**Background**

An operator flies a fleet of large radio-controlled helicopters on inspection work and repairs them in its own workshop. Worn gears and torn leads ground most machines. It needs a standard-size, high-voltage, high-torque brushless servo: a position-controlled actuator with one turning output. It needs 1,500 a year.

**Goals**

- Peak torque of 3.5 N m at 8.4 V, for gusts and sudden corrections. On a 20 mm arm this is a pull of 175 N, from any side, level with the output's tip.
- 0.35 N m without limit of time.
- 60° in at most 0.06 s at 8.4 V, unloaded.
- At least 160° of travel, with mechanical ends.
- At most 1° of free play at the arm.
- Gears can be changed with ordinary hand tools, and a torn lead without opening the servo.

**Constraints**

- The body passes through a bay opening of 41 x 20.5 mm. Four rubber grommets, 4.5 mm across at the servo, lie at 49.5 x 10 mm.
- Room: 60 mm across the mounting, 32 mm below the mounting face and 17 mm above it.
- Mass at most 90 g.
- Existing arms fit a 25-tooth servo spline, 5.9 mm across, with an M3 screw.
- The lead has a keyed three-contact plug at 2.54 mm pitch: minus, plus, signal. Commands are standard servo pulses.
- Supply is a two-cell lithium battery, 8.4 V when full. It must never be asked for more than 15 A.
- Air from −10 to 45 °C, with rain, fine dust and constant vibration.

## Design

**What the pull on the arm asks for**

1. **Load case.** The stall case sizes the structure: 3.5 N m at the output plus 175 N at the spline's tip, in the worst direction. The lasting 0.35 N m sizes the cooling.

2. **Motor and ratio.** A brushless motor of 17 x 18 mm leaves 1.45 mm of side wall in a 20 mm body, and 0.95 mm behind the cooling grooves. Its stall torque is 32 mN m at 11.6 A. At 8.4 V, winding, bridge, shunt, socket and inrush transistor let 8.4 / (0.638 + 0.052) = 12.2 A through, so it gives 33.6 mN m. With 144.7:1 and 72% efficiency the output gets 33.6 x 144.7 x 0.72 = 3.5 N m. At the 90 °C that the controller allows, the copper has 27% more resistance, which leaves 9.7 A and 2.8 N m. Unloaded it turns at 25,500 x 8.4 / 7.4 / 144.7 = 200 rpm, or 60° in 0.05 s.

**Folding 145:1 into a 20 mm body**

3. **Four spur stages.** Three stages would need 5.25:1 each. A 13-tooth last pinion then drives 68 teeth, which is 34 mm across at module 0.5. Four stages of 9:49, 15:48, 11:36 and 13:33 keep every wheel under 17.2 mm.

4. **Two shared axes.** With an axis for each stage, the centres add up to 39.1 mm and the body to 59 mm. Instead, the first and third gears share a centre pin, and the second runs behind them, above the motor. A tower bridges the motor pinion and carries the second gear's lower bush. The second wheel is domed over it.

5. **Last centre distance 11.5 mm.** The two top screws pass beside the first and third wheels, with 0.15 mm to spare at the first.

6. **Gear materials.** Estimated torques at stall are 0.17, 0.48 and 1.45 N m on the three compound gears. The third mesh sees about 760 MPa at its tooth roots, still to be tested. Grade 2 titanium would be lighter, but yields near 300 MPa. Case-hardened 16MnCr5 is far stronger, but its flanks there bear 2,100 MPa, against some 1,500 for lasting use; how many stalls they survive has to be worked out. The output shaft stands in the rain, so it is hardened 420 stainless.

7. **Play against binding.** At −10 °C the aluminium closes the last centres by about 0.004 mm more than the steel gears shrink. With seat and run-out scatter, the last two meshes need an estimated 0.03 mm. Their wheels are thinned by 0.04 mm. The position sensor reads the output shaft itself, so gear play lies inside the control loop.

**Holding the output shaft**

8. **Lower bearing inside the output gear.** The bearing has to clear the first wheel, which turns partly under it. Placed between that wheel and the output gear, it would lift everything above by 2.2 mm, to 17.2 mm over the mounting face. Inside, the height is 15.0 mm. The bearing sits on a hollow boss, through which the sensor's shaft rises.

9. **Bearing loads.** The last mesh pushes with 3.5 / 0.00825 / cos 20° = 451 N. The bearings are 9 mm apart. With the arm's pull in the worst direction for each, the upper one (6 x 13 x 3.5) bears 100 + 315 = 415 N and the lower one (5 x 13 x 4) 351 + 140 = 491 N. The upper one's static rating is 440 N. A common lower bearing is rated at 430 N, which is 61 N too little, and a larger one would cut into the 0.9 mm rim under the gear's teeth. So the lower one is a cageless bearing of the same size, with at least 1.3 times the balls: 430 x 1.3 = 559 N leaves 14% over the load. Its maker has to confirm the rating, and friction may rise.

10. **Case of 6061-T6.** The boss sees 491 x 2 / 10.1 = 97 MPa at its shoulder, too much for plain nylon. 6061-T6 yields at some 275 MPa, but the shoulder's corner is sharp, and I have not yet calculated its notch stress and fatigue. Aluminium also carries the motor's heat away.

11. **Gear deck in one piece with the middle case.** A separate plate would add a fit between motor, bushes and bearing. Here they share one 2 mm deck, whose rim also centres the top case.

12. **Ends of travel.** A 6.2 mm wide lug on the output gear meets the top case at ±90°. Contact is about 1 x 2.45 mm on a lever of 6.6 mm: 530 N and about 210 MPa, against a yield of some 275 MPa. A run into the stop at full speed adds the rotor's momentum, a sum still to be done before release.

**Current, heat and water**

13. **Limits.** Stall heats the winding with 12.2² x 0.64 = 95 W, so full current lasts 0.4 s. It then falls to 3 A, and to 1.4 A after 5 s. At 1.4 A the loss is 1.3 W and the output holds 3.8 mN m x 144.7 x 0.72 = 0.40 N m. A comparator ends each pulse at 13 A. Connecting the battery escapes it: 8.4 V across 0.05 Ω of wiring could drive up to 168 A into the board's capacitors. So they charge through 1 Ω, which lets 8.4 A pass, until they are full and a transistor of 2 mΩ bridges it.

14. **Board and wiring.** One board lies in the bottom cover. A silicone pad takes the transistors' heat into the cover. The motor's eight pins and the lead socket's three are soldered through the board. Three sensor wires end in a plug, with slack to connect it outside the case. The lead plugs into a socket in the end wall.

15. **Seals.** A 0.6 mm ring in a 0.45 mm rebate closes each case joint. Rings also seal the shaft and the four long screws, threadlocker the two top screws, and epoxy the socket.

**Making 1,500 a year**

- Case parts: milled from bar and anodised, with the top and middle cases' seats and threads masked. Castings would still need their seats cut.
- Wheels: turned, broached, hobbed, case-hardened, ground. Each grips its pinion's turned-down teeth, so flanks carry the torque and the press can be light.
- Pinions: turned, hobbed, case-hardened, ground on bores or journals.
- Output shaft: turned, milled, hobbed, hardened, ground on both bearing seats.
- Centre pin: 100Cr6 wire, stepped, hardened, ground. Bushes: turned phosphor bronze.
- Control board: four-layer FR4, etched, then its components placed and reflowed.
- Label, insulating film and thermal pad: die-cut.
- Bought: motor with pinion, potentiometer, bearings, sockets, plug, screws, O-rings.

**Assembly**

1. Press wheels onto pinions, the lower bearing into the output shaft, and bushes, shaft seal and upper bearing into the top case.
2. Press one bush into the deck and one into its tower. Slide the first gear under the tower and drop the centre pin through it into the deck's bush.
3. Keep the case upright, so that the pin stays in, and fit the motor with its insulating film, the sensor and the lead socket from below.
4. Fit the upper seal, second gear, output shaft and third gear, greasing each.
5. Lower the top case and tighten its two screws with threadlocker.
6. Plug in the sensor, seat the board and solder it.
7. Fit the lower seal, the cover with its heat pad and the four long screws with their rings, then the label.

For gear service, all six M2 screws come out and the top case lifts off. The centre pin is a slip fit in both bushes, and its shoulders keep it between them. Pressed into the deck's bush, it would have to be pulled; so it draws out by hand, and the first gear then comes out sideways. With the same 0.015 mm of play as in the top bush, the slip fit in the deck adds at most 0.015 / 8.25 = 0.0018 rad, or 0.1°, at the arm.

**Check against the brief**

| Target | Verdict |
|---|---|
| 3.5 N m at 8.4 V | 3.5 N m calculated, with a cold winding, a greased train and nothing to spare; missed at 90 °C with 2.8 N m, so the motor needs a winding of 0.50 Ω instead of 0.64 with the same torque per ampere, and a limit of 12.2 A instead of 13 to spare the upper bearing when cold; torque and tooth strength to be tested |
| 175 N on a 20 mm arm, any side | Lower bearing calculated at 491 N against 559 N static, which its maker has to confirm; upper one at 415 N against 440 N; both to be tested |
| 0.35 N m lasting | 0.40 N m calculated; temperature to be tested |
| 60° in 0.06 s | 0.05 s at full speed; with starting and stopping, to be tested |
| 160° of travel | Met, 180°; stops at stall and at full speed to be tested |
| 1° free play | Up to 1.0° estimated with the pin's slip fit, which leaves no margin; to be tested |
| Gears changed with hand tools | Met for output, first, second and third; missed for the motor pinion, which comes fitted to the soldered motor |
| Lead changed from outside | Met |
| Bay opening and grommets | Met, body 40.5 x 20 mm |
| 60 mm across, 32 below, 17 above | Met without arm and lead: 54.5, 28.3 and 15.0 mm; the arm's screw head and the lead's plug have to be measured too |
| 90 g | Met, 78.5 g |
| Spline, M3 screw, lead plug and servo pulses | Met; reading the pulses to be tested |
| 15 A | Cut at 13 A when running; 8.4 A calculated as the battery is connected; inrush, also at a quick reconnection, to be tested |
| −10 to 45 °C, rain, dust, vibration | To be tested; the lead's plug has neither latch nor seal in the model, and needs both |

Other trade-offs: the second mesh is thinned by only 0.02 mm and relies on looser journals for the rest of its play. Changing the motor or board means unsoldering eleven pins. Will your workshop do that for a worn motor pinion, or should they plug in, at the risk of vibration loosening them?

The model that follows has the motor soldered. To plug in, it needs contacts that carry 13 A and fit the 0.4 mm between motor and board, which I have still to work out. I won't release the servo without the bearing maker's rating and your answer on the motor.

design.py (build123d, millimetres) builds the pieces and their assembly, and ends with product, the parts list, where each made piece names the folder of its shop programs. Its other words: bodies: what moves as one, the first standing still; joins: how the copies of a body hold; joints: a tree, each at 0 in the pose drawn; stops: copies that meet at the end of a range; couples: gears, screws, belts and cables; cables: drawn only; order: each copy with the way it comes from, and how far; show: about six seconds of the product at work; stands: false if it is held, hung or bolted down; mounted: what a wall, door or bench holds; yearly: how many are made in a year; spec: the ratings, loads, sizes and flows of such a product; drives: what moves each axis; tools: tool points with their payload. Part 1 of 2:

FILE: design.py
"""Standard-size high-voltage brushless servo in a three-part aluminium case."""
import math

from build123d import *


# ---- Outside. Heights (_Z) count from the underside; +x is the output end.
LENGTH, WIDTH, CORNER_R = 40.5, 20, 1.2
COVER_Z, SEAM_Z = 4.3, 22.5  # the two case joints
STEP_Z, LEDGE_Z, ROOF_Z, BOSS_Z, TIP_Z = 34, 37, 38, 39, 43.3
OUTPUT_X = LENGTH / 2 - 10.1
SLOPE = 30  # of every bevel on the top case, from upright
RUN = math.tan(math.radians(SLOPE))
ROOF_BEVEL, STEP_BEVEL = 1.9, 0.9  # their heights
TAB_Z, TAB_T, TAB_SPAN, TAB_W, TAB_R = 28.3, 2.3, 54.5, 19.5, 1
MOUNT_PITCH, MOUNT_D, MOUNT_SLOT = (49.5, 10), 4.5, 3  # standard servo bay; the holes take rubber grommets
BOSS_R, ARC_R, COLLAR_R, ARC_H = 6.9, 5.5, 4.4, 0.3  # four raised arcs and a collar on the boss
ARC_GAP, GAP_FLARE = 1.3, 18  # between the arcs, at the rim; it opens inward
BOSS_FOOT_R = BOSS_R + (BOSS_Z - LEDGE_Z) * RUN
PANEL_X, PANEL_LEAN = -9.5, 18  # label and triangles are point-symmetric about this place
LABEL_L, LABEL_W, LABEL_R, LABEL_DEPTH, LABEL_GAP = 13.2, 10, 0.6, 0.3, 0.1
TRIANGLE_BACK, TRIANGLE_SIDE, TRIANGLE_L, TRIANGLE_R, TRIANGLE_DEPTH = 6.9, 6.3, 19, 1.1, 0.4
SLIT_L, SLIT_H, SLIT_DEPTH = 27.4, 0.3, 0.15  # in the upper joint, on both sides; it stops short of the seal
GROOVE_Z, GROOVE_PITCH, GROOVE_W, GROOVE_DEPTH = 7.1, 2.8, 1.4, 0.5
GROOVE_ENDS = (7.6, 9.1, 10.1, 9.1, 7.6)  # from the middle of the side, lowest groove first
GROOVE_RUNOUT_R = 6
RELIEF_R, RELIEF_H = 2.1, 1  # room for the screw heads at the bottom corners
TOP_SCREW_AT, TOP_SCREW_HEAD, TOP_SCREW_DOME_R = (OUTPUT_X - 7.3, 7.6), (3.5, 1.3), 0.8
SPLINE_TEETH, SPLINE_D, SPLINE_ROOT_D = 25, 5.9, 5.3  # 25T servo spline, with 90 degree grooves
NECK_Z, NECK_W, NECK_D = 38.6, 0.5, 5.2  # its grooves run out in a neck inside the boss
SPLINE_CHAMFER, ARM_SINK_D = 0.5, 3.5  # and the mouth for its M3 arm screw

# ---- Screws; all go in with medium threadlocker, the M2 at 0.12 N m
M16, M16_PITCH, M16_CLEAR = 1.6, 0.35, 1.8
M2, M2_PITCH, M2_CLEAR = 2, 0.4, 2.2
M3, M3_PITCH = 3, 0.5
TOP_SCREW_L, CASE_SCREW_L, SMALL_SCREW_L = 18, 25, 4
CASE_SCREW_PITCH, CASE_SCREW_HEAD = (36.1, 15.6), (3.8, 0.9)
SMALL_SCREW_HEAD, SMALL_KEY_SIZE, KEY_SIZE = (3, 1.6), 1.5, 1.3
MOTOR_SCREW_SINK = (3.3, 0.4)  # keeps their heads under the second wheel
TAP_PAST, DRILL_PAST = 0.8, 0.8  # thread beyond a screw's tip, and core hole beyond the thread
ARM_THREAD_L = 7

# ---- Gear train: module, pinion teeth and wheel teeth of each stage from the motor on
STAGES = ((0.3, 9, 49), (0.3, 15, 48), (0.4, 11, 36), (0.5, 13, 33))
BACKLASHES = (0.05, 0.02, 0.04, 0.04)  # each comes off the stage's wheel; the flanks stay as hardened
PRESSURE_ANGLE, ROOT_ROUND = 20, 0.3
SHIFT, WHEEL_SHIFTS = 0.4, (-0.4, -0.4, -0.275, -0.4)  # pinions are shifted out, wheels in; the two middle stages span the same axes
RATIO = math.prod(wheel / pinion for _, pinion, wheel in STAGES)  # 145
CENTRES = [module * ((pinion + wheel) / 2 + SHIFT + shift) for (module, pinion, wheel), shift in zip(STAGES, WHEEL_SHIFTS)]
CENTRE_X = OUTPUT_X - CENTRES[3]
MOTOR_X, REAR_X = CENTRE_X - CENTRES[0], CENTRE_X - CENTRES[1]
PINIONS = [dict(module=module, teeth=teeth, shift=SHIFT) for module, teeth, _ in STAGES]
WHEELS = [dict(module=module, teeth=teeth, shift=shift) for (module, _, teeth), shift in zip(STAGES, WHEEL_SHIFTS)]
STUBS = {1: (4.8, 4.2), 2: (4.5, 3.9), 3: (6.9, 5.9)}  # a pinion's turned-down end, and its wheel's pilot hole
SEATS, SEAT_L, STUB_ROOM = {2: 5.2, 3: 7.5}, 1, 0.2  # second and third wheel grip a ground step behind the stub, and leave the stub's tips free
PRESS, RING_SLIP, JOURNAL_PLAY = 0.01, 0.01, 0.015  # a stub's flanks carry the torque, so the press is light; it closes a bore by 0.005
PLAY, END_PLAY, STACK_PLAY, LEAD_IN = 0.03, 0.05, 0.1, 0.3

# ---- Heights in the gearbox
DECK_FOOT_Z, DECK_Z = 21.5, 23.5  # the deck is the middle case's roof
MOTOR_PINION_Z, MOTOR_PINION_L = 23.6, 1.3
WHEEL_1_Z, WHEEL_1_T, PINION_1_L = 23.8, 1, 2.95
WHEEL_2_Z, WHEEL_2_T, PINION_2_Z, CROWN_Z, DOME_Z = 25.05, 1.5, 29.2, 29.4, 31.3
WHEEL_3_Z, WHEEL_3_T, HUB_H = 31.55, 2.5, 0.2  # its pinion stands proud as a hub, which keeps its teeth off the rear bush
TRAIN_Z = WHEEL_3_Z + WHEEL_3_T + HUB_H
PINION_3_Z = WHEEL_1_Z + PINION_1_L + END_PLAY
GEAR_Z, GEAR_T, SKIRT_Z, SKIRT_D = 26.9, 4.4, 25.1, 14.6  # the output gear; its skirt takes the lower bearing
GEAR_ROOM_Z, TRAIN_ROOM_Z = 31.6, 34.65  # ceilings in the top case

# ---- Seats and rooms
SOCKET_HALF, REBATE_HALF, REBATE_H, CASE_CORD = 8.9, 9.6, 0.45, 0.6  # eight-sided register and seal of both joints
SPIGOT_HALF = SOCKET_HALF - PLAY  # of the deck and of the lip; a seal is stretched round each
OCTAGON_CORE = 6.5  # its corners are rounded about a core this half wide
GEAR_ROOM_R, TRAIN_ROOM_R, SCREW_ROOM_R = 8.8, 8.2, 2.2
POCKET_R, BAY_R, CHANNEL_W, WAIST_Z = 8.55, 8.2, 11.2, 16.3  # above the waist the walls thicken for the top screws
POST_R, POST_FILLET, LIP_GAP = 2.8, 1.5, (6, 0.8)  # one screw's post stands into the cover's register, so that it fits one way only
EDGE = 0.2
TOWER_D, TOWER_Z, WINDOW_H, WINDOW_X = 7, 28.9, 1.6, 1.65  # over the motor pinion
DOME_D, DOME_BORE = 9, 7.4
PIN_D, JOURNAL_D, CENTRE_PIN_L, PIN_TOP_Z, JOURNAL_L = 3, 2.5, 15, 36.6, 2.2
BUSH_D, BUSH_L, BUSH_FLANGE_D, BUSH_FLANGE_T = 4.5, 1.9, 5.6, 0.3
BUSH_PRESS = 0.02  # a bush is pressed in on a shouldered mandrel, which keeps its bore at size
BUSH_SEAT_L, REAM_STOCK, REAMER_ROOM = 2, 0.2, 0.5  # blind seats
UPPER_BEARING, LOWER_BEARING = (6, 13, 3.5), (5, 13, 4)  # 686 and a cageless one of the 695's size, 440 and 559 N static: bore, outside, width
UPPER_BEARING_Z, RING_WALL = 34.35, 0.75  # and the wall of their inner rings
RELIEF_D, UPPER_RELIEF, LOWER_RELIEF = 11.5, 0.1, 0.4  # over each bearing, so that only its outer ring bears
SHAFT_HOLE_D, SHAFT_CORD, GLAND_D, GLAND_H = 6.3, 0.6, 7, 0.75
SCREW_CORD, SCREW_GLAND_D, SCREW_GLAND_H = 0.5, 3.15, 0.4
STOP_W, STOP_R, STOP_Z, STOP_FILLET = 6.2, 7.75, 34.05, 2.1  # the stop, a lug on the output gear; the roots of five teeth run up its end
STOP_ROOM_FILLET, TRAVEL = 1.5, 90  # it turns in a half-round room
KEY_SLOT, KEY_DEPTH = (5.2, 2), 2.3  # off centre, so that the sensor's D-shaped blade enters one way only
BLADE_SPRING, BLADE_SLIT, BLADE_NOSE = 0.06, (0.5, 7.5), 0.4  # the blade is slit, and springs in it without play

# ---- Motor, sensor, board and sockets
MOTOR_D, MOTOR_L, MOTOR_PILOT, MOTOR_SHAFT_D, MOTOR_SCREW_Y, MOTOR_THREAD_L = 17, 18, (5, 1), 1.5, 5.5, 3.1
MOTOR_PIN_L, ROTOR_MAGNET, ROTOR_GAP = 1.8, (8, 12), 0.25
PHASE_PIN_D, PHASE_X, PHASE_PITCH = 1, 4.7, 4.4
HALL_PIN_D, HALL_R, HALL_ANGLES = 0.6, 6.3, (140, 160, 180, 200, 220)
SENSOR_D, SENSOR_L, SENSOR_PILOT, SENSOR_SHAFT_D, SENSOR_BORE = 9, 6, (5, 0.8), 3, 3.2
SENSOR_SCREW_Y, SENSOR_EAR_W, SENSOR_EAR_T, SENSOR_FLOAT = 6.1, 3, 2, 0.2
SENSOR_LUG_L, LUG_PITCH, WIRE_D = 1.5, 2, 0.8
WIRE_BEND_R, WIRE_LOOP_X = 2.4, 1.9  # slack, so that the sensor is plugged in with the board outside the case
HEADER_X, HEADER, PLUG, PLUG_PITCH, PLUG_KEY = 9.15, (2.9, 5, 4.25), (2, 4, 5.3), 1, (0.25, 0.5)  # JST SH, three poles
HEADER_FLOOR, PLUG_GRIP = 1, 0.03  # the plug is held by friction
BOARD_Z, BOARD_T, BOARD_HALF, HOLE_OVER = 2.3, 0.8, 8.8, 0.3
LIP_Z = BOARD_Z + BOARD_T  # the thermal pad keeps the board up against the lip
FLOOR_T, FLOOR_HALF = 0.7, 8.15
JACK_L, JACK_W, JACK_H, JACK_R, JACK_Z, JACK_GAP = 7.6, 9.4, 4.15, 1, 5.1, 0.05  # lead socket, sealed with epoxy in a window of the end wall
JACK_MOUTH, JACK_PITCH, JACK_PIN = (7.9, 2.8, 6), 2.54, 0.64  # takes the JR three-pin servo plug
JACK_X = LENGTH / 2 - JACK_GAP - JACK_L
JACK_LEG_X, JACK_FOOT_L, JACK_HOLE_D = 0.9, 4.25, 1.3  # its foot stops against the wall
FILM_T, FILM_W = 0.25, 8
PAD_X, PAD_SIZE, PAD_T = MOTOR_X + PHASE_X, (10, 12.5), 0.8  # the pad lies under the bridge's transistors

BASE = (Align.CENTER, Align.CENTER, Align.MIN)
HANG = (Align.CENTER, Align.CENTER, Align.MAX)


def polar(radius, angle, x=0):
    return x + radius * math.cos(math.radians(angle)), radius * math.sin(math.radians(angle))


def four(pitch):
    return [(i * pitch[0] / 2, j * pitch[1] / 2) for i, j in ((1, 1), (-1, 1), (-1, -1), (1, -1))]


def pair(x, y):
    return [(x, y), (x, -y)]


def levels(base):
    """Level planes by their height in the servo, for a piece whose origin lies at the height base."""
    return lambda z: Plane.XY.offset(z - base)


CASE_SCREWS, TOP_SCREWS = four(CASE_SCREW_PITCH), pair(*TOP_SCREW_AT)
MOTOR_SCREWS, SENSOR_SCREWS = pair(MOTOR_X, MOTOR_SCREW_Y), pair(OUTPUT_X, SENSOR_SCREW_Y)
PIN_AXES, MOTOR_AXIS = [(CENTRE_X, 0), (REAR_X, 0)], (MOTOR_X, 0)
CASE_THREAD_L = RELIEF_H + CASE_SCREW_L + TAP_PAST - SEAM_Z
TOP_THREAD_L = SEAM_Z - (LEDGE_Z - TOP_SCREW_L) + TAP_PAST
MOTOR_SEAT_L = DECK_Z + WINDOW_H - REAMER_ROOM - DECK_FOOT_Z
PHASE_PINS = [(MOTOR_X + PHASE_X, k * PHASE_PITCH) for k in (-1, 0, 1)]
HALL_PINS = [polar(HALL_R, a, MOTOR_X) for a in HALL_ANGLES]
JACK_LEGS = [(JACK_X + JACK_LEG_X, k * JACK_PITCH) for k in (-1, 0, 1)]
PLUG_Z = LIP_Z + HEADER_FLOOR
LUG_Z = PLUG_Z + PLUG[2] + 3 * WIRE_BEND_R
LIP_GAPS = [(MOTOR_X, 90), (MOTOR_X, -90), (OUTPUT_X, 45)]  # from an axis outward: beside the motor, and for the cover's post
UPPER_SEAT_D, LOWER_SEAT_D = UPPER_BEARING[1] - PRESS, LOWER_BEARING[1] - PRESS  # N7
GLAND_Z = UPPER_BEARING_Z + UPPER_BEARING[2]
UPPER_JOURNAL_D, LOWER_JOURNAL_D = UPPER_BEARING[0] - RING_SLIP, LOWER_BEARING[0] - RING_SLIP  # the case comes apart here
COLLAR_D, COLLAR_Z = UPPER_BEARING[0] + 2 * RING_WALL, UPPER_BEARING_Z - STACK_PLAY
KEY_Z = SKIRT_Z + LOWER_BEARING[2] + LOWER_RELIEF
KEY_X = (KEY_SLOT[1] + BLADE_SPRING - SENSOR_SHAFT_D) / 2


# ---------------------------------------------------------------- outlines
def case_outline(inset=0):
    with BuildSketch() as outline:
        RectangleRounded(LENGTH - 2 * inset, WIDTH - 2 * inset, CORNER_R - inset)
    return outline.sketch


def octagon(half):
    """The register of the case joints; it passes inside the four corner screws."""
    with BuildSketch() as outline:
        Rectangle(2 * (OUTPUT_X + half), 2 * half)
        chamfer(outline.vertices(), half * (2 - math.sqrt(2)))
        fillet(outline.vertices(), half - OCTAGON_CORE)
    return outline.sketch


def keyed_octagon(half):
    """The cover's register and the board, which both give way to one screw's post."""
    post, post_r = Vector(CASE_SCREWS[0]), POST_R + SOCKET_HALF - half
    with BuildSketch() as outline:
        add(octagon(half))
        with Locations(post):
            Circle(post_r, mode=Mode.SUBTRACT)
        fillet(outline.vertices().sort_by_distance(post)[:2], POST_FILLET)
    return outline.sketch


def crest_outline(inset=0):
    """The top case above the corner steps: square at the motor end, round about the output."""
    with BuildSketch() as outline:
        with Locations((inset - LENGTH / 2, 0)):
            Rectangle(LENGTH / 2 + OUTPUT_X - inset, WIDTH - 2 * inset, align=(Align.MIN, Align.CENTER))
        fillet(outline.vertices().group_by(Axis.X)[0], CORNER_R - inset)
        with Locations((OUTPUT_X, 0)):
            Circle(WIDTH / 2 - inset)
    return outline.sketch


def roof_outline():
    """The foot of the roof on the ledge: it sweeps round both top screws into the boss."""
    inset = (LEDGE_Z - ROOF_Z + ROOF_BEVEL) * RUN
    screw, axis = Vector(TOP_SCREW_AT), Vector(OUTPUT_X, 0)
    scallop_r = (screw - axis).length - BOSS_FOOT_R
    blend = axis + (screw - axis).normalized() * BOSS_FOOT_R
    back, side = inset - LENGTH / 2, WIDTH / 2 - inset
    with BuildSketch() as outline:
        with BuildLine():
            scallop = RadiusArc(blend, screw - (scallop_r, 0), scallop_r)
            Polyline(scallop @ 1, (screw.X - scallop_r, side), (back, side))
            mirror(about=Plane.XZ)
            Line((back, side), (back, -side))
            ThreePointArc(blend, axis + (BOSS_FOOT_R, 0), (blend.X, -blend.Y))
        make_face()
        fillet(outline.vertices().group_by(Axis.X)[0], CORNER_R - inset)
    return outline.sketch


def tab_outline():
    with BuildSketch() as outline:
        RectangleRounded(TAB_SPAN, TAB_W, TAB_R)
        with Locations(four(MOUNT_PITCH)):
            Circle(MOUNT_D / 2, mode=Mode.SUBTRACT)
        with Locations(four((TAB_SPAN, MOUNT_PITCH[1]))):
            Rectangle(TAB_SPAN - MOUNT_PITCH[0], MOUNT_SLOT, mode=Mode.SUBTRACT)
    return outline.sketch


def boss_recess():
    """The ring between collar and arcs, and the four gaps between the arcs."""
    flare = math.tan(math.radians(GAP_FLARE))
    gap = [(r, ARC_GAP / 2 + (BOSS_R - r) * flare) for r in (COLLAR_R, BOSS_R + ARC_H)]
    with BuildSketch() as outline:
        with Locations((OUTPUT_X, 0)):
            Circle(ARC_R)
            with PolarLocations(0, 4):
                Polygon(*[(x, -y) for x, y in gap], *gap[::-1], align=None)
            Circle(COLLAR_R, mode=Mode.SUBTRACT)
    return outline.sketch


def label_outline(inset=0):
    lean = math.radians(PANEL_LEAN)
    x, y = LABEL_L / 2 - inset, LABEL_W / 2 - inset / math.cos(lean)
    with BuildSketch() as outline:
        Polygon(*[(u, v - u * math.tan(lean)) for u, v in four((2 * x, 2 * y))], align=None)
        fillet(outline.vertices(), LABEL_R - inset)
    return outline.sketch


def triangle_outlines():
    """The two recesses beside the label; they run out through the side bevels."""
    edge = [(x, -TRIANGLE_SIDE - x * math.tan(math.radians(PANEL_LEAN))) for x in (-TRIANGLE_BACK, TRIANGLE_L - TRIANGLE_BACK)]
    with BuildSketch() as one:
        Polygon(edge[0], *[(x, -WIDTH * 0.6) for x, _ in edge], edge[1], align=None)
        fillet(one.vertices().sort_by(Axis.Y)[-1], TRIANGLE_R)
    with BuildSketch() as outlines:
        with Locations((PANEL_X, 0)):
            with PolarLocations(0, 2):
                add(one.sketch)
    return outlines.sketch


def triangle_recesses():
    with BuildPart() as recesses:
        extrude(triangle_outlines(), TRIANGLE_DEPTH, taper=SLOPE)
        mirror(about=Plane.XY, mode=Mode.REPLACE)
    return recesses.part


def train_room():
    """Room for the compound gears, with a bay for each top screw."""
    with BuildSketch() as outline:
        with Locations(((REAR_X + CENTRE_X) / 2, 0)):
            SlotCenterToCenter(CENTRE_X - REAR_X, 2 * TRAIN_ROOM_R)
        with Locations((TOP_SCREW_AT[0], 0)):
            SlotOverall(2 * GEAR_ROOM_R, 2 * SCREW_ROOM_R, rotation=90)
    return outline.sketch


def stop_room():
    """The lug's flanks meet its straight wall a quarter turn either side of neutral."""
    with BuildSketch() as outline:
        with Locations((OUTPUT_X, 0)):
            Circle(GEAR_ROOM_R)
        with Locations((OUTPUT_X - STOP_W / 2, 0)):
            Rectangle(WIDTH, WIDTH, align=(Align.MAX, Align.CENTER), mode=Mode.SUBTRACT)
        fillet(outline.vertices().group_by(Axis.X)[0], STOP_ROOM_FILLET)
    return outline.sketch


def lug_outline():
    """The output shaft's collar with the stop lug, whose end is turned."""
    with BuildSketch() as outline:
        Circle(COLLAR_D / 2)
        Rectangle(STOP_R + EDGE, STOP_W, align=(Align.MIN, Align.CENTER))
        fillet(outline.vertices().filter_by_position(Axis.X, 0, COLLAR_D / 2), STOP_FILLET)
    return outline.sketch


def key_slot():
    with BuildSketch() as outline:
        with Locations((KEY_X, 0)):
            SlotOverall(*KEY_SLOT, rotation=90)
    return outline.sketch


def bay_outline(channel_w):
    """Inside the middle case: motor pocket, sensor bay and the channel between them."""
    with BuildSketch() as outline:
        with Locations(((MOTOR_X + OUTPUT_X) / 2, 0)):
            Rectangle(OUTPUT_X - MOTOR_X, channel_w)
        with Locations((MOTOR_X, 0)):
            Circle(POCKET_R)
        with Locations((OUTPUT_X, 0)):
            Circle(BAY_R)
    return outline.sketch


def jack_outline(gap=0):
    """The lead socket's body, seen from the end."""
    with BuildSketch() as outline:
        RectangleRounded(JACK_W + 2 * gap, JACK_H + 2 * gap, JACK_R + gap)
    return outline.sketch


def groove_centre(end):
    """Where a groove that ends at this distance from the middle reaches its full depth."""
    return end + math.sqrt(GROOVE_DEPTH * (2 * GROOVE_RUNOUT_R - GROOVE_DEPTH))


def groove_outline(end):
    start = groove_centre(end)
    with BuildSketch() as outline:
        Rectangle(LENGTH + 2, WIDTH + 2)
        Rectangle(2 * start, WIDTH + 2, mode=Mode.SUBTRACT)
        add(case_outline(GROOVE_DEPTH), mode=Mode.SUBTRACT)
        with GridLocations(2 * start, WIDTH + 2 * (GROOVE_RUNOUT_R - GROOVE_DEPTH), 2, 2):
            Circle(GROOVE_RUNOUT_R)
    return outline.sketch


def relief_outlines():
    size = 4 * RELIEF_R
    with BuildSketch() as outlines:
        with GridLocations(*(pitch + size - 2 * RELIEF_R for pitch in CASE_SCREW_PITCH), 2, 2):
            RectangleRounded(size, size, RELIEF_R)
    return outlines.sketch


def deck_outline():
    with BuildSketch() as outline:
        add(octagon(SPIGOT_HALF))
        with GridLocations(0, 2 * TOP_SCREW_AT[1] + M2, 1, 2), Locations((TOP_SCREW_AT[0], 0)):
            SlotCenterToCenter(M2, M2_CLEAR, rotation=90, mode=Mode.SUBTRACT)  # notches for the top screws
    return outline.sketch


def tip_diameter(module, teeth, shift):
    return module * (teeth + 2 + 2 * shift)


def gear_outline(module, teeth, shift, thin=0, tip_d=None, pilot_d=None):
    """Involute teeth with rounded roots, the first one on +x. With a pilot hole's diameter."""
    alpha, pitch_r = math.radians(PRESSURE_ANGLE), module * teeth / 2
    base_r, tip_r = pitch_r * math.cos(alpha), (tip_d or tip_diameter(module, teeth, shift)) / 2
    root_r = pilot_d / 2 if pilot_d else pitch_r - module * (1.25 - shift)
    thickness = module * (math.pi / 2 + 2 * shift * math.tan(alpha)) - thin

    def flank(r, side, wider=0):
        roll = math.acos(min(base_r / r, 1))
        half = thickness / (2 * pitch_r) + math.tan(alpha) - alpha - math.tan(roll) + roll + wider / r
        return polar(r, side * math.degrees(half))

    foot_r = max(base_r, root_r + ROOT_ROUND * module * (-0.1 if pilot_d else 1.3))
    with BuildSketch() as tooth:
        with BuildLine():
            ThreePointArc(flank(tip_r, 1), (tip_r, 0), flank(tip_r, -1))
            for side in (1, -1):
                face = ThreePointArc(*[flank(r, side) for r in (tip_r, 0.55 * foot_r + 0.45 * tip_r, foot_r)])
                if not pilot_d:
                    face = TangentArc(face @ 1, flank(root_r - 0.01 * module, side, ROOT_ROUND * module), tangent=face % 1)
                Polyline(face @ 1, flank(0.9 * root_r, side), (0, 0))
        make_face()
    with BuildSketch() as outline:
        Circle(root_r)
        with PolarLocations(0, teeth):
            add(tooth.sketch)
    return outline.sketch


def stub_hole(k):
    """The toothed hole in which wheel k grips the turned-down end of its pinion."""
    stub_d, pilot_d = STUBS[k]
    return gear_outline(**PINIONS[k], thin=PRESS, tip_d=stub_d + (STUB_ROOM if k in SEATS else -PRESS), pilot_d=pilot_d)


def half_section(*points):
    """A section through the axis, as (diameter, z), to be revolved."""
    with BuildSketch(Plane.XZ) as section:
        Polygon(*[(d / 2, z) for d, z in points], align=None)
    return section.sketch


def bore(plane, places, d, depth):
    """Flat-bottomed holes in the piece under construction, upward from the plane (downward if depth is negative)."""
    with BuildSketch(plane) as circles:
        with Locations(places):
            Circle(d / 2)
    extrude(circles.sketch, depth, mode=Mode.SUBTRACT)


def lead_in(plane, places, d, size):
    """Chamfers the mouths of holes in the piece under construction, which run upward from the plane (downward if size is negative)."""
    radii = (d / 2 + abs(size), d / 2 - abs(size))
    with Locations(plane), Locations(places):
        Cone(*(radii if size > 0 else radii[::-1]), 2 * abs(size), align=BASE if size > 0 else HANG, mode=Mode.SUBTRACT)


def blind_seat(plane, places, d, depth):
    """Reamed seats (H7) in the piece under construction, with a lead-in and room for the reamer's nose."""
    way = math.copysign(1, depth)
    bore(plane, places, d, depth)
    bore(plane, places, d - REAM_STOCK, depth + way * REAMER_ROOM)
    lead_in(plane, places, d, way * LEAD_IN)


# ---------------------------------------------------------------- case
def make_top_case():
    at, axis = levels(SEAM_Z), [(OUTPUT_X, 0)]
    with BuildPart() as top:
        extrude(case_outline(), STEP_Z - STEP_BEVEL - SEAM_Z)
        extrude(at(STEP_Z - STEP_BEVEL) * case_outline(), STEP_BEVEL, taper=SLOPE)
        extrude(at(TAB_Z) * crest_outline(), ROOF_Z - ROOF_BEVEL - TAB_Z)
        extrude(at(ROOF_Z - ROOF_BEVEL) * crest_outline(), LEDGE_Z - ROOF_Z + ROOF_BEVEL, taper=SLOPE)
        extrude(at(LEDGE_Z) * roof_outline(), ROOF_Z - LEDGE_Z, dir=(0, 0, 1), taper=SLOPE)
        extrude(at(TAB_Z) * tab_outline(), TAB_T)
        # Boss, with its arcs and collar
        with Locations((OUTPUT_X, 0, LEDGE_Z - SEAM_Z)):
            Cone(BOSS_FOOT_R, BOSS_R, BOSS_Z - LEDGE_Z, align=BASE)
        extrude(at(BOSS_Z) * boss_recess(), -ARC_H, mode=Mode.SUBTRACT)
        # Recesses in the roof
        extrude(at(ROOF_Z) * Pos(PANEL_X, 0) * label_outline(), -LABEL_DEPTH, mode=Mode.SUBTRACT)
        add(at(ROOF_Z).location * triangle_recesses(), mode=Mode.SUBTRACT)
        # The joint: slits, seal rebate and the deck's register
        with GridLocations(0, WIDTH, 1, 2):
            Box(SLIT_L, 2 * SLIT_DEPTH, SLIT_H, align=BASE, mode=Mode.SUBTRACT)
        extrude(octagon(REBATE_HALF), REBATE_H, mode=Mode.SUBTRACT)
        extrude(octagon(SOCKET_HALF), DECK_Z + STACK_PLAY - SEAM_Z, mode=Mode.SUBTRACT)
        # Gear rooms, and the room of the output's stop
        extrude(train_room(), TRAIN_ROOM_Z - SEAM_Z, mode=Mode.SUBTRACT)
        bore(Plane.XY, axis, 2 * GEAR_ROOM_R, GEAR_ROOM_Z - SEAM_Z)
        extrude(stop_room(), TRAIN_ROOM_Z - SEAM_Z, mode=Mode.SUBTRACT)
        # Bearing seat, seal gland and shaft hole
        bore(Plane.XY, axis, UPPER_SEAT_D, GLAND_Z - SEAM_Z)
        bore(Plane.XY, axis, UPPER_SEAT_D + 2 * LEAD_IN, TRAIN_ROOM_Z - SEAM_Z)
        lead_in(at(TRAIN_ROOM_Z), axis, UPPER_SEAT_D, LEAD_IN)
        bore(at(GLAND_Z), axis, RELIEF_D, UPPER_RELIEF)
        bore(at(GLAND_Z), axis, GLAND_D, GLAND_H)
        bore(at(GLAND_Z), axis, SHAFT_HOLE_D, BOSS_Z - GLAND_Z)
        # Bush seats
        blind_seat(at(TRAIN_ROOM_Z), PIN_AXES, BUSH_D, BUSH_SEAT_L)
        # Screw holes; the top screws' heads seat on the plain ledge
        bore(at(LEDGE_Z), TOP_SCREWS, M2_CLEAR, TRAIN_ROOM_Z - LEDGE_Z)
        bore(Plane.XY, CASE_SCREWS, M2, CASE_THREAD_L)
        bore(Plane.XY, CASE_SCREWS, M2 - M2_PITCH, CASE_THREAD_L + DRILL_PAST)
    return top.part


def make_middle_case():
    """One piece with the gear deck, which carries motor, sensor, two bushes and the lower bearing."""
    at, axis = levels(COVER_Z), [(OUTPUT_X, 0)]
    with BuildPart() as middle:
        extrude(case_outline(), SEAM_Z - COVER_Z)
        # Cooling grooves round both ends
        for k, end in enumerate(GROOVE_ENDS):
            extrude(at(GROOVE_Z + k * GROOVE_PITCH) * groove_outline(end), GROOVE_W, mode=Mode.SUBTRACT)
        # The lip centres the bottom cover and the deck centres the top case
        extrude(octagon(SPIGOT_HALF), LIP_Z - COVER_Z)
        chamfer(middle.edges().group_by(Axis.Z)[0], EDGE)
        extrude(at(SEAM_Z) * deck_outline(), DECK_Z - SEAM_Z)
        chamfer(middle.edges().group_by(Axis.Z)[-1], EDGE)
        # Hollow boss for the lower bearing
        with Locations((OUTPUT_X, 0, DECK_Z - COVER_Z)):
            Cylinder(LOWER_BEARING[0] / 2 + RING_WALL, SKIRT_Z - DECK_Z, align=BASE)
            Cylinder(LOWER_JOURNAL_D / 2, TOWER_Z - DECK_Z, align=BASE)
        chamfer(middle.edges().group_by(Axis.Z)[-1], LEAD_IN)
        # Tower over the motor pinion, with a window for the first wheel
        with Locations((REAR_X, 0, DECK_Z - COVER_Z)):
            Cylinder(TOWER_D / 2, TOWER_Z - DECK_Z, align=BASE)
            with Locations((WINDOW_X, 0)):
                Box(TOWER_D, TOWER_D, WINDOW_H, align=(Align.MIN, Align.CENTER, Align.MIN), mode=Mode.SUBTRACT)
        # Motor pocket and sensor bay, gaps in the lip, and the lead socket's window
        extrude(at(LIP_Z) * bay_outline(2 * BAY_R), WAIST_Z - LIP_Z, mode=Mode.SUBTRACT)
        extrude(at(WAIST_Z) * bay_outline(CHANNEL_W), DECK_FOOT_Z - WAIST_Z, mode=Mode.SUBTRACT)
        with Locations([Location((x, 0, LIP_Z - COVER_Z), angle) for x, angle in LIP_GAPS]):
            Box(WIDTH / 2, *LIP_GAP, align=(Align.MIN, Align.CENTER, Align.MIN), mode=Mode.SUBTRACT)
        end_wall = Plane.YZ.offset(LENGTH / 2).shift_origin((LENGTH / 2, 0, JACK_Z + JACK_H / 2 - COVER_Z))
        extrude(end_wall * jack_outline(JACK_GAP), -JACK_L, mode=Mode.SUBTRACT)
        # Seats of motor, sensor and bushes
        blind_seat(at(DECK_FOOT_Z), [MOTOR_AXIS], MOTOR_PILOT[0], MOTOR_SEAT_L)
        bore(at(DECK_FOOT_Z), axis, SENSOR_BORE, TOWER_Z - DECK_FOOT_Z)
        bore(at(DECK_FOOT_Z), axis, SENSOR_PILOT[0], SENSOR_PILOT[1] + EDGE)
        bore(at(DECK_Z), PIN_AXES[:1], BUSH_D, DECK_FOOT_Z - DECK_Z)
        lead_in(at(DECK_Z), PIN_AXES[:1], BUSH_D, -LEAD_IN)
        blind_seat(at(TOWER_Z), PIN_AXES[1:], BUSH_D, -BUSH_SEAT_L)
        # Screw holes
        bore(Plane.XY, CASE_SCREWS, M2_CLEAR, SEAM_Z - COVER_Z)
        bore(at(SEAM_Z), TOP_SCREWS, M2, -TOP_THREAD_L)
        bore(at(SEAM_Z), TOP_SCREWS, M2 - M2_PITCH, -TOP_THREAD_L - DRILL_PAST)
        for places, d in ((MOTOR_SCREWS, M16_CLEAR), (SENSOR_SCREWS, M16)):
            bore(at(DECK_Z), places, d, DECK_FOOT_Z - DECK_Z)
        bore(at(DECK_Z), MOTOR_SCREWS, MOTOR_SCREW_SINK[0], -MOTOR_SCREW_SINK[1])
    return middle.part


def cover_steps():
    """Seal rebate, register with the board's ledge, and the room under the board, as (outline, floor)."""
    return [(octagon(REBATE_HALF), COVER_Z - REBATE_H), (keyed_octagon(SOCKET_HALF), BOARD_Z - END_PLAY), (octagon(FLOOR_HALF), FLOOR_T)]


def make_bottom_cover():
    at = levels(0)
    with BuildPart() as cover:
        extrude(case_outline(), COVER_Z)
        extrude(relief_outlines(), RELIEF_H, mode=Mode.SUBTRACT)
        # Seal rebate, board ledge and the room under the board
        for outline, z in cover_steps():
            extrude(at(z) * outline, COVER_Z - z, mode=Mode.SUBTRACT)
        # Screw holes with their seal glands
        bore(Plane.XY, CASE_SCREWS, M2_CLEAR, COVER_Z)
        bore(at(RELIEF_H), CASE_SCREWS, SCREW_GLAND_D, SCREW_GLAND_H)
    return cover.part


# ---------------------------------------------------------------- gear train
def shaft_profile():
    """The output shaft as turned, from the spline's tip down to the skirt, as (diameter, height in the servo)."""
    gear_d, gear_top = tip_diameter(**WHEELS[3]), GEAR_Z + GEAR_T
    return [(SPLINE_D - 2 * SPLINE_CHAMFER, TIP_Z), (SPLINE_D, TIP_Z - SPLINE_CHAMFER), (SPLINE_D, NECK_Z),
            (UPPER_JOURNAL_D, NECK_Z - UPPER_JOURNAL_D + SPLINE_D), (UPPER_JOURNAL_D, COLLAR_Z), (COLLAR_D, COLLAR_Z), (COLLAR_D, STOP_Z),
            (2 * STOP_R, STOP_Z), (2 * STOP_R, gear_top), (gear_d - 2 * EDGE, gear_top), (gear_d, gear_top - EDGE), (gear_d, GEAR_Z + EDGE),
            (gear_d - 2 * EDGE, GEAR_Z), (SKIRT_D, GEAR_Z), (SKIRT_D, SKIRT_Z)]


def make_output_shaft():
    """Spline, bearing seats, stop and output gear in one piece."""
    at, axis = levels(SKIRT_Z), [(0, 0)]
    with BuildPart() as shaft:
        extrude(gear_outline(**WHEELS[3], thin=BACKLASHES[3], tip_d=tip_diameter(**WHEELS[3]) + PRESS), TIP_Z - SKIRT_Z)
        revolve(half_section((0, 0), *[(d, z - SKIRT_Z) for d, z in shaft_profile()[::-1]], (0, TIP_Z - SKIRT_Z)), mode=Mode.INTERSECT)
        # Stop lug
        with BuildSketch(at(GEAR_Z + GEAR_T)):
            Circle(GEAR_ROOM_R)
            add(lug_outline(), mode=Mode.SUBTRACT)
        extrude(amount=STOP_Z - GEAR_Z - GEAR_T, mode=Mode.SUBTRACT)
        # Spline
        with BuildSketch(at(NECK_Z)):
            Circle(SPLINE_D)
            Circle(NECK_D / 2, mode=Mode.SUBTRACT)
        extrude(amount=NECK_W, mode=Mode.SUBTRACT)
        with BuildSketch(at(TIP_Z)):
            with PolarLocations(SPLINE_ROOT_D / 2, SPLINE_TEETH, start_angle=180):
                Rectangle(SPLINE_D - SPLINE_ROOT_D, SPLINE_D - SPLINE_ROOT_D, rotation=-45, align=Align.MIN)
        extrude(amount=NECK_Z + NECK_W - TIP_Z, mode=Mode.SUBTRACT)
        # Thread for the arm screw
        with Locations(at(TIP_Z)):
            CounterSinkHole(M3 / 2, ARM_SINK_D / 2, ARM_THREAD_L, 90)
        bore(at(TIP_Z), axis, M3 - M3_PITCH, -ARM_THREAD_L - 2 * M3_PITCH)
        # Seat of the lower bearing and slot for the sensor
        bore(Plane.XY, axis, LOWER_SEAT_D, LOWER_BEARING[2])
        lead_in(Plane.XY, axis, LOWER_SEAT_D, LEAD_IN)
        bore(Plane.XY, axis, RELIEF_D, KEY_Z - SKIRT_Z)
        extrude(at(KEY_Z) * key_slot(), KEY_DEPTH, mode=Mode.SUBTRACT)
        chamfer(shaft.faces().filter_by_position(Axis.Z, KEY_Z - SKIRT_Z - PLAY, KEY_Z - SKIRT_Z + PLAY).filter_by(Plane.XY)[0].inner_wires()[0].edges(), LEAD_IN)
    return shaft.part


# Length of each pinion's teeth, and of their turned-down end
PINION_SIZES = {0: (MOTOR_PINION_L, 0), 1: (PINION_1_L, WHEEL_1_T), 2: (TRAIN_Z - PINION_2_Z, DOME_Z - SEAT_L - PINION_2_Z),
                3: (TRAIN_Z - PINION_3_Z, WHEEL_3_T + HUB_H - SEAT_L)}
PINION_BORES = {1: PIN_D + 0.02, 3: PIN_D}  # the first gear runs fast, and has more play


def pinion_profile(k):
    """Pinion k as turned, from the end that enters its wheel, as (diameter, z)."""
    (length, stub_l), tip_d, edge = PINION_SIZES[k], tip_diameter(**PINIONS[k]), EDGE / 2
    if not stub_l:
        return [(tip_d - 2 * edge, 0), (tip_d, edge), (tip_d, length)]
    stub_d = STUBS[k][0]
    seat = [(SEATS[k] + PRESS, stub_l), (SEATS[k] + PRESS, stub_l + SEAT_L)] if k in SEATS else []
    steps = [(stub_d - 2 * EDGE, 0), (stub_d, EDGE), (stub_d, stub_l), *seat]
    return [*steps, (tip_d, steps[-1][1]), (tip_d, length)]


def pinion(k):
    length = PINION_SIZES[k][0]
    with BuildPart() as part:
        revolve(half_section((0, 0), *pinion_profile(k), (0, length)))
        extrude(gear_outline(**PINIONS[k], tip_d=tip_diameter(**PINIONS[k]) + PRESS), length, mode=Mode.INTERSECT)
    return part.part


def loose_pinion(k):
    """It runs on the centre pin, which enters at its toothed end."""
    length = PINION_SIZES[k][0]
    with BuildPart() as part:
        add(pinion(k))
        bore(Plane.XY, [(0, 0)], PINION_BORES[k], length)
        lead_in(Plane.XY.offset(length), [(0, 0)], PINION_BORES[k], -LEAD_IN)
    return part.part


def flat_wheel(k, thickness):
    with BuildPart() as part:
        extrude(gear_outline(**WHEELS[k - 1], thin=BACKLASHES[k - 1]), thickness)
        extrude(stub_hole(k), thickness, mode=Mode.SUBTRACT)
    return part.part


def make_motor_pinion():
    """Comes fitted to the motor."""
    with BuildPart() as part:
        add(pinion(0))
        Hole(MOTOR_SHAFT_D / 2)
    return part.part


def make_first_pinion():
    return loose_pinion(1)


def make_second_pinion():
    """Cut on its own shaft, whose two journals turn in bushes"""
    length, d = PINION_SIZES[2][0], JOURNAL_D - JOURNAL_PLAY
    with BuildPart() as part:
        with Locations((0, 0, length / 2)):
            Cylinder(d / 2, length + 2 * JOURNAL_L)
        chamfer(part.edges().filter_by(GeomType.CIRCLE), LEAD_IN)
        add(pinion(2))
    return part.part


def make_third_pinion():
    return loose_pinion(3)


def make_first_wheel():
    return flat_wheel(1, WHEEL_1_T)


def make_second_wheel():
    """Domed over the deck's tower"""
    with BuildPart() as wheel:
        extrude(gear_outline(**WHEELS[1], thin=BACKLASHES[1]), WHEEL_2_T)
        Cylinder(DOME_D / 2, DOME_Z - WHEEL_2_Z, align=BASE)
        chamfer(wheel.edges().group_by(Axis.Z)[-1], LEAD_IN)
        bore(Plane.XY, [(0, 0)], DOME_BORE, CROWN_Z - WHEEL_2_Z)
        extrude(stub_hole(2), DOME_Z - WHEEL_2_Z, mode=Mode.SUBTRACT)
        bore(Plane.XY.offset(DOME_Z - WHEEL_2_Z), [(0, 0)], SEATS[2], -SEAT_L)
        lead_in(Plane.XY.offset(DOME_Z - WHEEL_2_Z), [(0, 0)], SEATS[2], -EDGE)
    return wheel.part


def make_third_wheel():
    with BuildPart() as wheel:
        add(flat_wheel(3, WHEEL_3_T))
        bore(Plane.XY, [(0, 0)], SEATS[3], SEAT_L)
        lead_in(Plane.XY, [(0, 0)], SEATS[3], EDGE)
    return wheel.part


def pin_steps():
    """The centre pin from its foot, as (diameter, from, to): a slip fit in the deck's bush, the gears' journal, a slip fit in the top bush."""
    marks = [0, *(z - PIN_TOP_Z + CENTRE_PIN_L for z in (WHEEL_1_Z, TRAIN_Z)), CENTRE_PIN_L]
    return list(zip((JOURNAL_D - JOURNAL_PLAY, PIN_D - JOURNAL_PLAY, JOURNAL_D - JOURNAL_PLAY), marks, marks[1:]))


def make_centre_pin():
    """It stands loose between two bushes, with its lower shoulder on the deck's, and draws out by hand; 410 MPa at stall"""
    with BuildPart() as part:
        for d, start, end in pin_steps():
            with Locations((0, 0, start)):
                Cylinder(d / 2, end - start, align=BASE)
        rims = part.edges().filter_by(GeomType.CIRCLE).group_by(Axis.Z)
        chamfer(rims[0] + rims[-1], LEAD_IN)
        chamfer(part.edges().filter_by(GeomType.CIRCLE).group_by(SortBy.RADIUS)[-1].sort_by(Axis.Z)[-1], EDGE)
    return part.part


def bush_profile():
    """The bush as turned, from its nose to the gear's thrust face, as (diameter, z)."""
    d = BUSH_D + BUSH_PRESS
    return [(d - 2 * EDGE, -BUSH_L), (d, EDGE - BUSH_L), (d, 0), (BUSH_FLANGE_D, 0), (BUSH_FLANGE_D, BUSH_FLANGE_T)]


def make_pin_bush():
    """Its flange is the gear's thrust face"""
    with BuildPart() as bush:
        revolve(half_section((JOURNAL_D, -BUSH_L), *bush_profile(), (JOURNAL_D, BUSH_FLANGE_T)))
        lead_in(Plane.XY.offset(BUSH_FLANGE_T), [(0, 0)], JOURNAL_D, -EDGE / 2)
    return bush.part


# ---------------------------------------------------------------- board and die-cut pieces
BOARD_HOLES = ((PHASE_PINS, PHASE_PIN_D + HOLE_OVER), (HALL_PINS, HALL_PIN_D + HOLE_OVER), (JACK_LEGS, JACK_HOLE_D))


def make_control_board():
    with BuildPart() as board:
        extrude(keyed_octagon(BOARD_HALF), BOARD_T)
        for places, d in BOARD_HOLES:
            bore(Plane.XY, places, d, BOARD_T)
    return board.part


def make_label():
    with BuildPart() as label:
        extrude(label_outline(LABEL_GAP), FILM_T)
    return label.part


def make_insulating_film():
    """Sticks on the motor's rear, between its two rows of pins"""
    with BuildPart() as film:
        with BuildSketch():
            RectangleRounded(FILM_W, MOTOR_D - 1, FILM_W / 2 - 0.5)
        extrude(amount=FILM_T)
    return film.part


def make_thermal_pad():
    """Between the bridge transistors and the bottom cover"""
    with BuildPart() as pad:
        with BuildSketch():
            RectangleRounded(*PAD_SIZE, 1)
        extrude(amount=PAD_T)
    return pad.part


# ---------------------------------------------------------------- bought parts
def make_motor():
    """Can, winding and Hall board; the mounting face is z = 0"""
    with BuildPart() as motor:
        Cylinder(MOTOR_D / 2, MOTOR_L, align=HANG)
        chamfer(motor.edges().filter_by(GeomType.CIRCLE), LEAD_IN)
        Cylinder((MOTOR_PILOT[0] - PLAY) / 2, MOTOR_PILOT[1], align=BASE)
        with Locations((0, 0, -MOTOR_L / 2)):
            Cylinder(ROTOR_MAGNET[0] / 2 + ROTOR_GAP, ROTOR_MAGNET[1] + 2 * END_PLAY, mode=Mode.SUBTRACT)
        bore(Plane.XY.offset(MOTOR_PILOT[1]), [(0, 0)], MOTOR_SHAFT_D + PLAY, -MOTOR_L)
        bore(Plane.XY, pair(0, MOTOR_SCREW_Y), M16, -MOTOR_THREAD_L)
        for d, places in ((PHASE_PIN_D, PHASE_PINS), (HALL_PIN_D, HALL_PINS)):
            with Locations([(x - MOTOR_X, y, -MOTOR_L) for x, y in places]):
                Cylinder(d / 2, MOTOR_PIN_L, align=HANG)
        chamfer(motor.edges().group_by(Axis.Z)[0], EDGE)
    return motor.part


def make_motor_rotor():
    nose = MOTOR_PINION_Z + MOTOR_PINION_L - DECK_FOOT_Z
    with BuildPart() as rotor:
        with Locations((0, 0, nose)):
            Cylinder(MOTOR_SHAFT_D / 2, nose + MOTOR_L - MOTOR_PILOT[1] - END_PLAY, align=HANG)
        chamfer(rotor.edges().group_by(Axis.Z)[-1], EDGE)
        with Locations((0, 0, -MOTOR_L / 2)):
            Cylinder(ROTOR_MAGNET[0] / 2, ROTOR_MAGNET[1])
    return rotor.part


def make_potentiometer():
    """Body with two ears and three lugs; the mounting face is z = 0"""
    with BuildPart() as body:
        Cylinder(SENSOR_D / 2, SENSOR_L, align=HANG)
        with BuildSketch():
            SlotCenterToCenter(2 * SENSOR_SCREW_Y, SENSOR_EAR_W, rotation=90)
        extrude(amount=-SENSOR_EAR_T)
        Cylinder((SENSOR_PILOT[0] - SENSOR_FLOAT) / 2, SENSOR_PILOT[1], align=BASE)
        bore(Plane.XY.offset(SENSOR_PILOT[1]), [(0, 0)], SENSOR_SHAFT_D + PLAY, -SENSOR_L)
        bore(Plane.XY, pair(0, SENSOR_SCREW_Y), M16_CLEAR, -SENSOR_EAR_T)
        with Locations((-SENSOR_D / 2, 0, LUG_Z - DECK_FOOT_Z)), GridLocations(0, LUG_PITCH, 1, 3):
            Box(2 * SENSOR_LUG_L, WIRE_D, 0.3)
    return body.part


def make_potentiometer_shaft():
    shoulder, foot = KEY_Z - EDGE - DECK_FOOT_Z, SENSOR_PILOT[1] - SENSOR_L
    with BuildPart() as shaft:
        with Locations((0, 0, foot)):
            Cylinder(SENSOR_SHAFT_D / 2, shoulder + KEY_DEPTH - foot, align=BASE)
        with Locations((KEY_SLOT[1] + BLADE_SPRING, 0, shoulder)):
            Box(SENSOR_SHAFT_D, SENSOR_SHAFT_D, KEY_DEPTH, align=BASE, mode=Mode.SUBTRACT)
        chamfer(shaft.edges().group_by(Axis.Z)[-1], BLADE_NOSE)
        with Locations((KEY_X, 0, shoulder + KEY_DEPTH)):
            Box(BLADE_SLIT[0], SENSOR_SHAFT_D, BLADE_SLIT[1], align=HANG, mode=Mode.SUBTRACT)
    return shaft.part

def plug_outline(wider=0):
    """The sensor's plug, with a key at two corners."""
    with BuildSketch() as outline:
        Rectangle(PLUG[0] + wider, PLUG[1] + wider)
        with Locations(pair(PLUG[0] / 2, (PLUG[1] - PLUG_KEY[1]) / 2)):
            Rectangle(2 * PLUG_KEY[0], PLUG_KEY[1])
    return outline.sketch


def make_sensor_socket():
    """Upright header on the board"""
    with BuildPart() as header:
        Box(*HEADER, align=BASE)
        extrude(Plane.XY.offset(HEADER_FLOOR) * plug_outline(), HEADER[2], mode=Mode.SUBTRACT)
    return header.part


def make_sensor_plug():
    """Crimped on the potentiometer's three wires"""
    with BuildPart() as plug:
        extrude(plug_outline(PLUG_GRIP), PLUG[2])
        chamfer(plug.edges().group_by(Axis.Z)[0], EDGE / 2)
    return plug.part


def make_lead_socket():
    """Keyed right-angle socket; its origin lies on the board, under its back wall"""
    lift, (wide, high, deep) = JACK_Z - LIP_Z, JACK_MOUTH
    front = Plane.YZ.offset(JACK_L).shift_origin((JACK_L, 0, lift + JACK_H / 2))
    with BuildPart() as socket:
        extrude(front * jack_outline(), -JACK_L)
        chamfer(socket.edges().group_by(Axis.X)[-1], LEAD_IN)
        Box(JACK_FOOT_L, JACK_W, lift + JACK_R, align=(Align.MIN, Align.CENTER, Align.MIN))
        with BuildSketch(front) as mouth:
            Rectangle(wide, high)
            chamfer(mouth.vertices().group_by(Axis.Y)[-1], JACK_PIN)  # the plug's key
        extrude(amount=-deep, mode=Mode.SUBTRACT)
        with BuildSketch(front.offset(-deep)):
            with GridLocations(JACK_PITCH, 0, 3, 1):
                Rectangle(JACK_PIN, JACK_PIN)
        extrude(amount=deep - JACK_PIN)
        with Locations((JACK_LEG_X, 0)), GridLocations(0, JACK_PITCH, 1, 3):
            Box(JACK_PIN, JACK_PIN, BOARD_T + 0.5, align=HANG)
        chamfer(socket.edges().group_by(Axis.Z)[0], EDGE)
    return socket.part


def ring(bore_d, outside_d, width):
    with BuildPart() as part:
        Cylinder(outside_d / 2, width, align=BASE)
        Hole(bore_d / 2)
    return part.part


def inner_ring(bore_d, outside_d, width):
    return ring(bore_d, bore_d + 2 * RING_WALL, width)


def outer_ring(bore_d, outside_d, width):
    """With the balls, and their cage or shields, which lie a little under its faces."""
    with BuildPart() as part:
        add(ring(bore_d + 2 * RING_WALL + PLAY, outside_d, width))
        for z, way in ((0, 1), (width, -1)):
            bore(Plane.XY.offset(z), [(0, 0)], outside_d - 1.6 * RING_WALL, way * EDGE)
    return part.part


def make_upper_inner_ring():
    return inner_ring(*UPPER_BEARING)


def make_upper_outer_ring():
    return outer_ring(*UPPER_BEARING)


def make_lower_inner_ring():
    return inner_ring(*LOWER_BEARING)


def make_lower_outer_ring():
    return outer_ring(*LOWER_BEARING)


def screw(d, length, head_d, head_h, round_r=EDGE, key=KEY_SIZE):
    """A socket screw: the head bears on z = 0 and the shank points down."""
    with BuildPart() as part:
        Cylinder(head_d / 2, head_h, align=BASE)
        fillet(part.edges().group_by(Axis.Z)[-1], round_r)
        Cylinder(d / 2, length, align=HANG)
        chamfer(part.edges().group_by(Axis.Z)[0], EDGE)
        with BuildSketch(Plane.XY.offset(head_h)):
            RegularPolygon(key / 2, 6, major_radius=False)
        extrude(amount=-0.7 * head_h, mode=Mode.SUBTRACT)
    return part.part


def make_top_screw():
    return screw(M2, TOP_SCREW_L, *TOP_SCREW_HEAD, TOP_SCREW_DOME_R)


def make_case_screw():
    return screw(M2, CASE_SCREW_L, *CASE_SCREW_HEAD)


def make_small_screw():
    return screw(M16, SMALL_SCREW_L, *SMALL_SCREW_HEAD, key=SMALL_KEY_SIZE)


def o_ring(bore_d, cord):
    with BuildPart() as part:
        Torus((bore_d + cord) / 2, cord / 2)
    return part.part


def make_shaft_seal():
    return o_ring(UPPER_BEARING[0], SHAFT_CORD)


def make_screw_seal():
    return o_ring(M2, SCREW_CORD)


def make_case_seal():
    """A thin O-ring, stretched by 4% round the deck or the lip, which holds it while the joint is shut"""
    path = octagon(SPIGOT_HALF + CASE_CORD / 2).wire()
    with BuildPart() as seal:
        with BuildSketch(Plane(path @ 0, z_dir=path % 0)):
            Circle(CASE_CORD / 2)
        sweep(path=path)
    return seal.part


def meshed(stage, wheel_turn, toward):
    """The angle of a stage's pinion when its wheel stands at wheel_turn; toward is the way from wheel to pinion."""
    _, pinion_teeth, wheel_teeth = STAGES[stage]
    return (toward + 180 + 180 / pinion_teeth - (wheel_turn - toward) * wheel_teeth / pinion_teeth) % (360 / pinion_teeth)


THIRD_TURN = meshed(3, 0, 180)
SECOND_TURN = meshed(2, THIRD_TURN, 180)
FIRST_TURN = meshed(1, SECOND_TURN, 0)
MOTOR_TURN = meshed(0, FIRST_TURN, 180)

if __name__ == "__main__":
    bush, top_screw, case_screw, small_screw = make_pin_bush(), make_top_screw(), make_case_screw(), make_small_screw()
    case_seal, screw_seal, over = make_case_seal(), make_screw_seal(), (180, 0, 0)
    assembly = Compound(children=[
        Location((0, 0, COVER_Z)) * make_middle_case(),  # Middle case-1
        Location((0, 0, SEAM_Z)) * make_top_case(),  # Top case-1
        Location((0, 0, 0)) * make_bottom_cover(),  # Bottom cover-1
        Location((PANEL_X, 0, ROOF_Z - LABEL_DEPTH)) * make_label(),  # Label-1
        Location((OUTPUT_X, 0, SKIRT_Z)) * make_output_shaft(),  # Output shaft-1
        Location((OUTPUT_X, 0, UPPER_BEARING_Z)) * make_upper_inner_ring(),  # Upper inner ring-1
        Location((OUTPUT_X, 0, UPPER_BEARING_Z)) * make_upper_outer_ring(),  # Upper outer ring-1
        Location((OUTPUT_X, 0, SKIRT_Z)) * make_lower_inner_ring(),  # Lower inner ring-1
        Location((OUTPUT_X, 0, SKIRT_Z)) * make_lower_outer_ring(),  # Lower outer ring-1
        Location((CENTRE_X, 0, WHEEL_3_Z), THIRD_TURN) * make_third_wheel(),  # Third wheel-1
        Location((CENTRE_X, 0, TRAIN_Z), THIRD_TURN) * Rot(*over) * make_third_pinion(),  # Third pinion-1
        Location((REAR_X, 0, WHEEL_2_Z), SECOND_TURN) * make_second_wheel(),  # Second wheel-1
        Location((REAR_X, 0, PINION_2_Z), SECOND_TURN) * make_second_pinion(),  # Second pinion-1
        Location((CENTRE_X, 0, WHEEL_1_Z), FIRST_TURN) * make_first_wheel(),  # First wheel-1
        Location((CENTRE_X, 0, WHEEL_1_Z), FIRST_TURN) * make_first_pinion(),  # First pinion-1
        Location((MOTOR_X, 0, MOTOR_PINION_Z + MOTOR_PINION_L), MOTOR_TURN) * Rot(*over) * make_motor_pinion(),  # Motor pinion-1
        Location((CENTRE_X, 0, PIN_TOP_Z - CENTRE_PIN_L)) * make_centre_pin(),  # Centre pin-1
        *[Location((x, y, z)) * bush for (x, y), z in zip(PIN_AXES, (DECK_Z, TOWER_Z))],  # Pin bush
        *[Location((x, y, TRAIN_ROOM_Z), over) * bush for x, y in PIN_AXES],  # Pin bush
        Location((MOTOR_X, 0, DECK_FOOT_Z)) * make_motor(),  # Motor-1
        Location((MOTOR_X, 0, DECK_FOOT_Z)) * make_motor_rotor(),  # Motor rotor-1
        Location((OUTPUT_X, 0, DECK_FOOT_Z)) * make_potentiometer(),  # Potentiometer-1
        Location((OUTPUT_X, 0, DECK_FOOT_Z)) * make_potentiometer_shaft(),  # Potentiometer shaft-1
        Location((0, 0, BOARD_Z)) * make_control_board(),  # Control board-1
        Location((JACK_X, 0, LIP_Z)) * make_lead_socket(),  # Lead socket-1
        Location((HEADER_X, 0, LIP_Z)) * make_sensor_socket(),  # Sensor socket-1
        Location((HEADER_X, 0, PLUG_Z)) * make_sensor_plug(),  # Sensor plug-1
        Location((MOTOR_X, 0, DECK_FOOT_Z - MOTOR_L - FILM_T)) * make_insulating_film(),  # Insulating film-1
        Location((PAD_X, 0, FLOOR_T)) * make_thermal_pad(),  # Thermal pad-1
        *[Location((x, y, LEDGE_Z)) * top_screw for x, y in TOP_SCREWS],  # Top screw
        *[Location((x, y, RELIEF_H), over) * case_screw for x, y in CASE_SCREWS],  # Case screw
        *[Location((x, y, DECK_Z - MOTOR_SCREW_SINK[1])) * small_screw for x, y in MOTOR_SCREWS],  # Small screw
        *[Location((x, y, DECK_FOOT_Z - SENSOR_EAR_T), over) * small_screw for x, y in SENSOR_SCREWS],  # Small screw
        *[Location((0, 0, z)) * case_seal for z in (SEAM_Z + REBATE_H / 2, COVER_Z - REBATE_H / 2)],  # Case seal
        Location((OUTPUT_X, 0, GLAND_Z + GLAND_H / 2)) * make_shaft_seal(),  # Shaft seal-1
        *[Location((x, y, RELIEF_H + SCREW_GLAND_H / 2)) * screw_seal for x, y in CASE_SCREWS],  # Screw seal
    ])

UP, DOWN = [0, 0, 1], [0, 0, -1]
ALLOY, BLUE = "aluminium 6061-T6", "#0f62c4 anodised aluminium"
GEAR_STEEL = "case-hardening steel 16MnCr5"  # 60 HRC; at stall the third mesh bears 760 MPa at its roots and 2100 on its flanks
MOTOR = "four-pole brushless servo motor 17 x 18 with three Hall sensors and hardened pinion, 7.4 V 1.4 A, 25500 rpm, 32 mN m and 11.6 A stalled"
SENSOR = "servo potentiometer 9 mm, 5k linear, 220 degrees, slit D shaft 3"
# The motor is a stock size, wound to order; the loop adds bridge, shunt, socket and inrush transistor. The efficiency is that of the greased train with its pins and seal.
MOTOR_RPM, MOTOR_STALL, MOTOR_LASTING, MOTOR_VOLTS, MOTOR_AMPS = 25500, 0.032, 0.0038, 7.4, 11.6
VOLTS, LIMIT_AMPS, LOOP_OHMS, EFFICIENCY = 8.4, 13, 0.052, 0.72
STALL_AMPS = VOLTS / (MOTOR_VOLTS / MOTOR_AMPS + LOOP_OHMS)  # 12.2 A
PEAK_TORQUE = round(MOTOR_STALL * STALL_AMPS / MOTOR_AMPS * RATIO * EFFICIENCY, 1)  # 3.5 N m


def made(folder, material, finish, **more):
    return {"folder": folder, "material": material, "finish": finish, **more}


def bought(name, material, finish, grams, **more):
    return {"bought": name, "material": material, "finish": finish, "grams": grams, **more}


def male(d, pitch, length):
    return [{"male": True, "d": d, "pitch": pitch, "from": [0, 0, 0], "to": [0, 0, -length]}]


def female(d, pitch, places, z, depth):
    return [{"male": False, "d": d, "pitch": pitch, "from": [x, y, z], "to": [x, y, z + depth]} for x, y in places]


def copies(name, *numbers):
    return [f"{name}-{k}" for k in numbers]


def put(names, way, travel):
    return {"put": names if isinstance(names, list) else [names], "from": way, "travel": travel}


def group(name, first, *steps):
    return {"group": name, "steps": [{"put": first}, *steps]}


def spindle(name, x):
    return {"name": name, "type": "hinge", "on": "case", "moves": name, "at": [x, 0, DECK_Z], "axis": UP}


def mesh(stage, follows, drive, between):
    return {"follows": follows, "drive": drive, "ratio": -STAGES[stage][2] / STAGES[stage][1], "between": between}
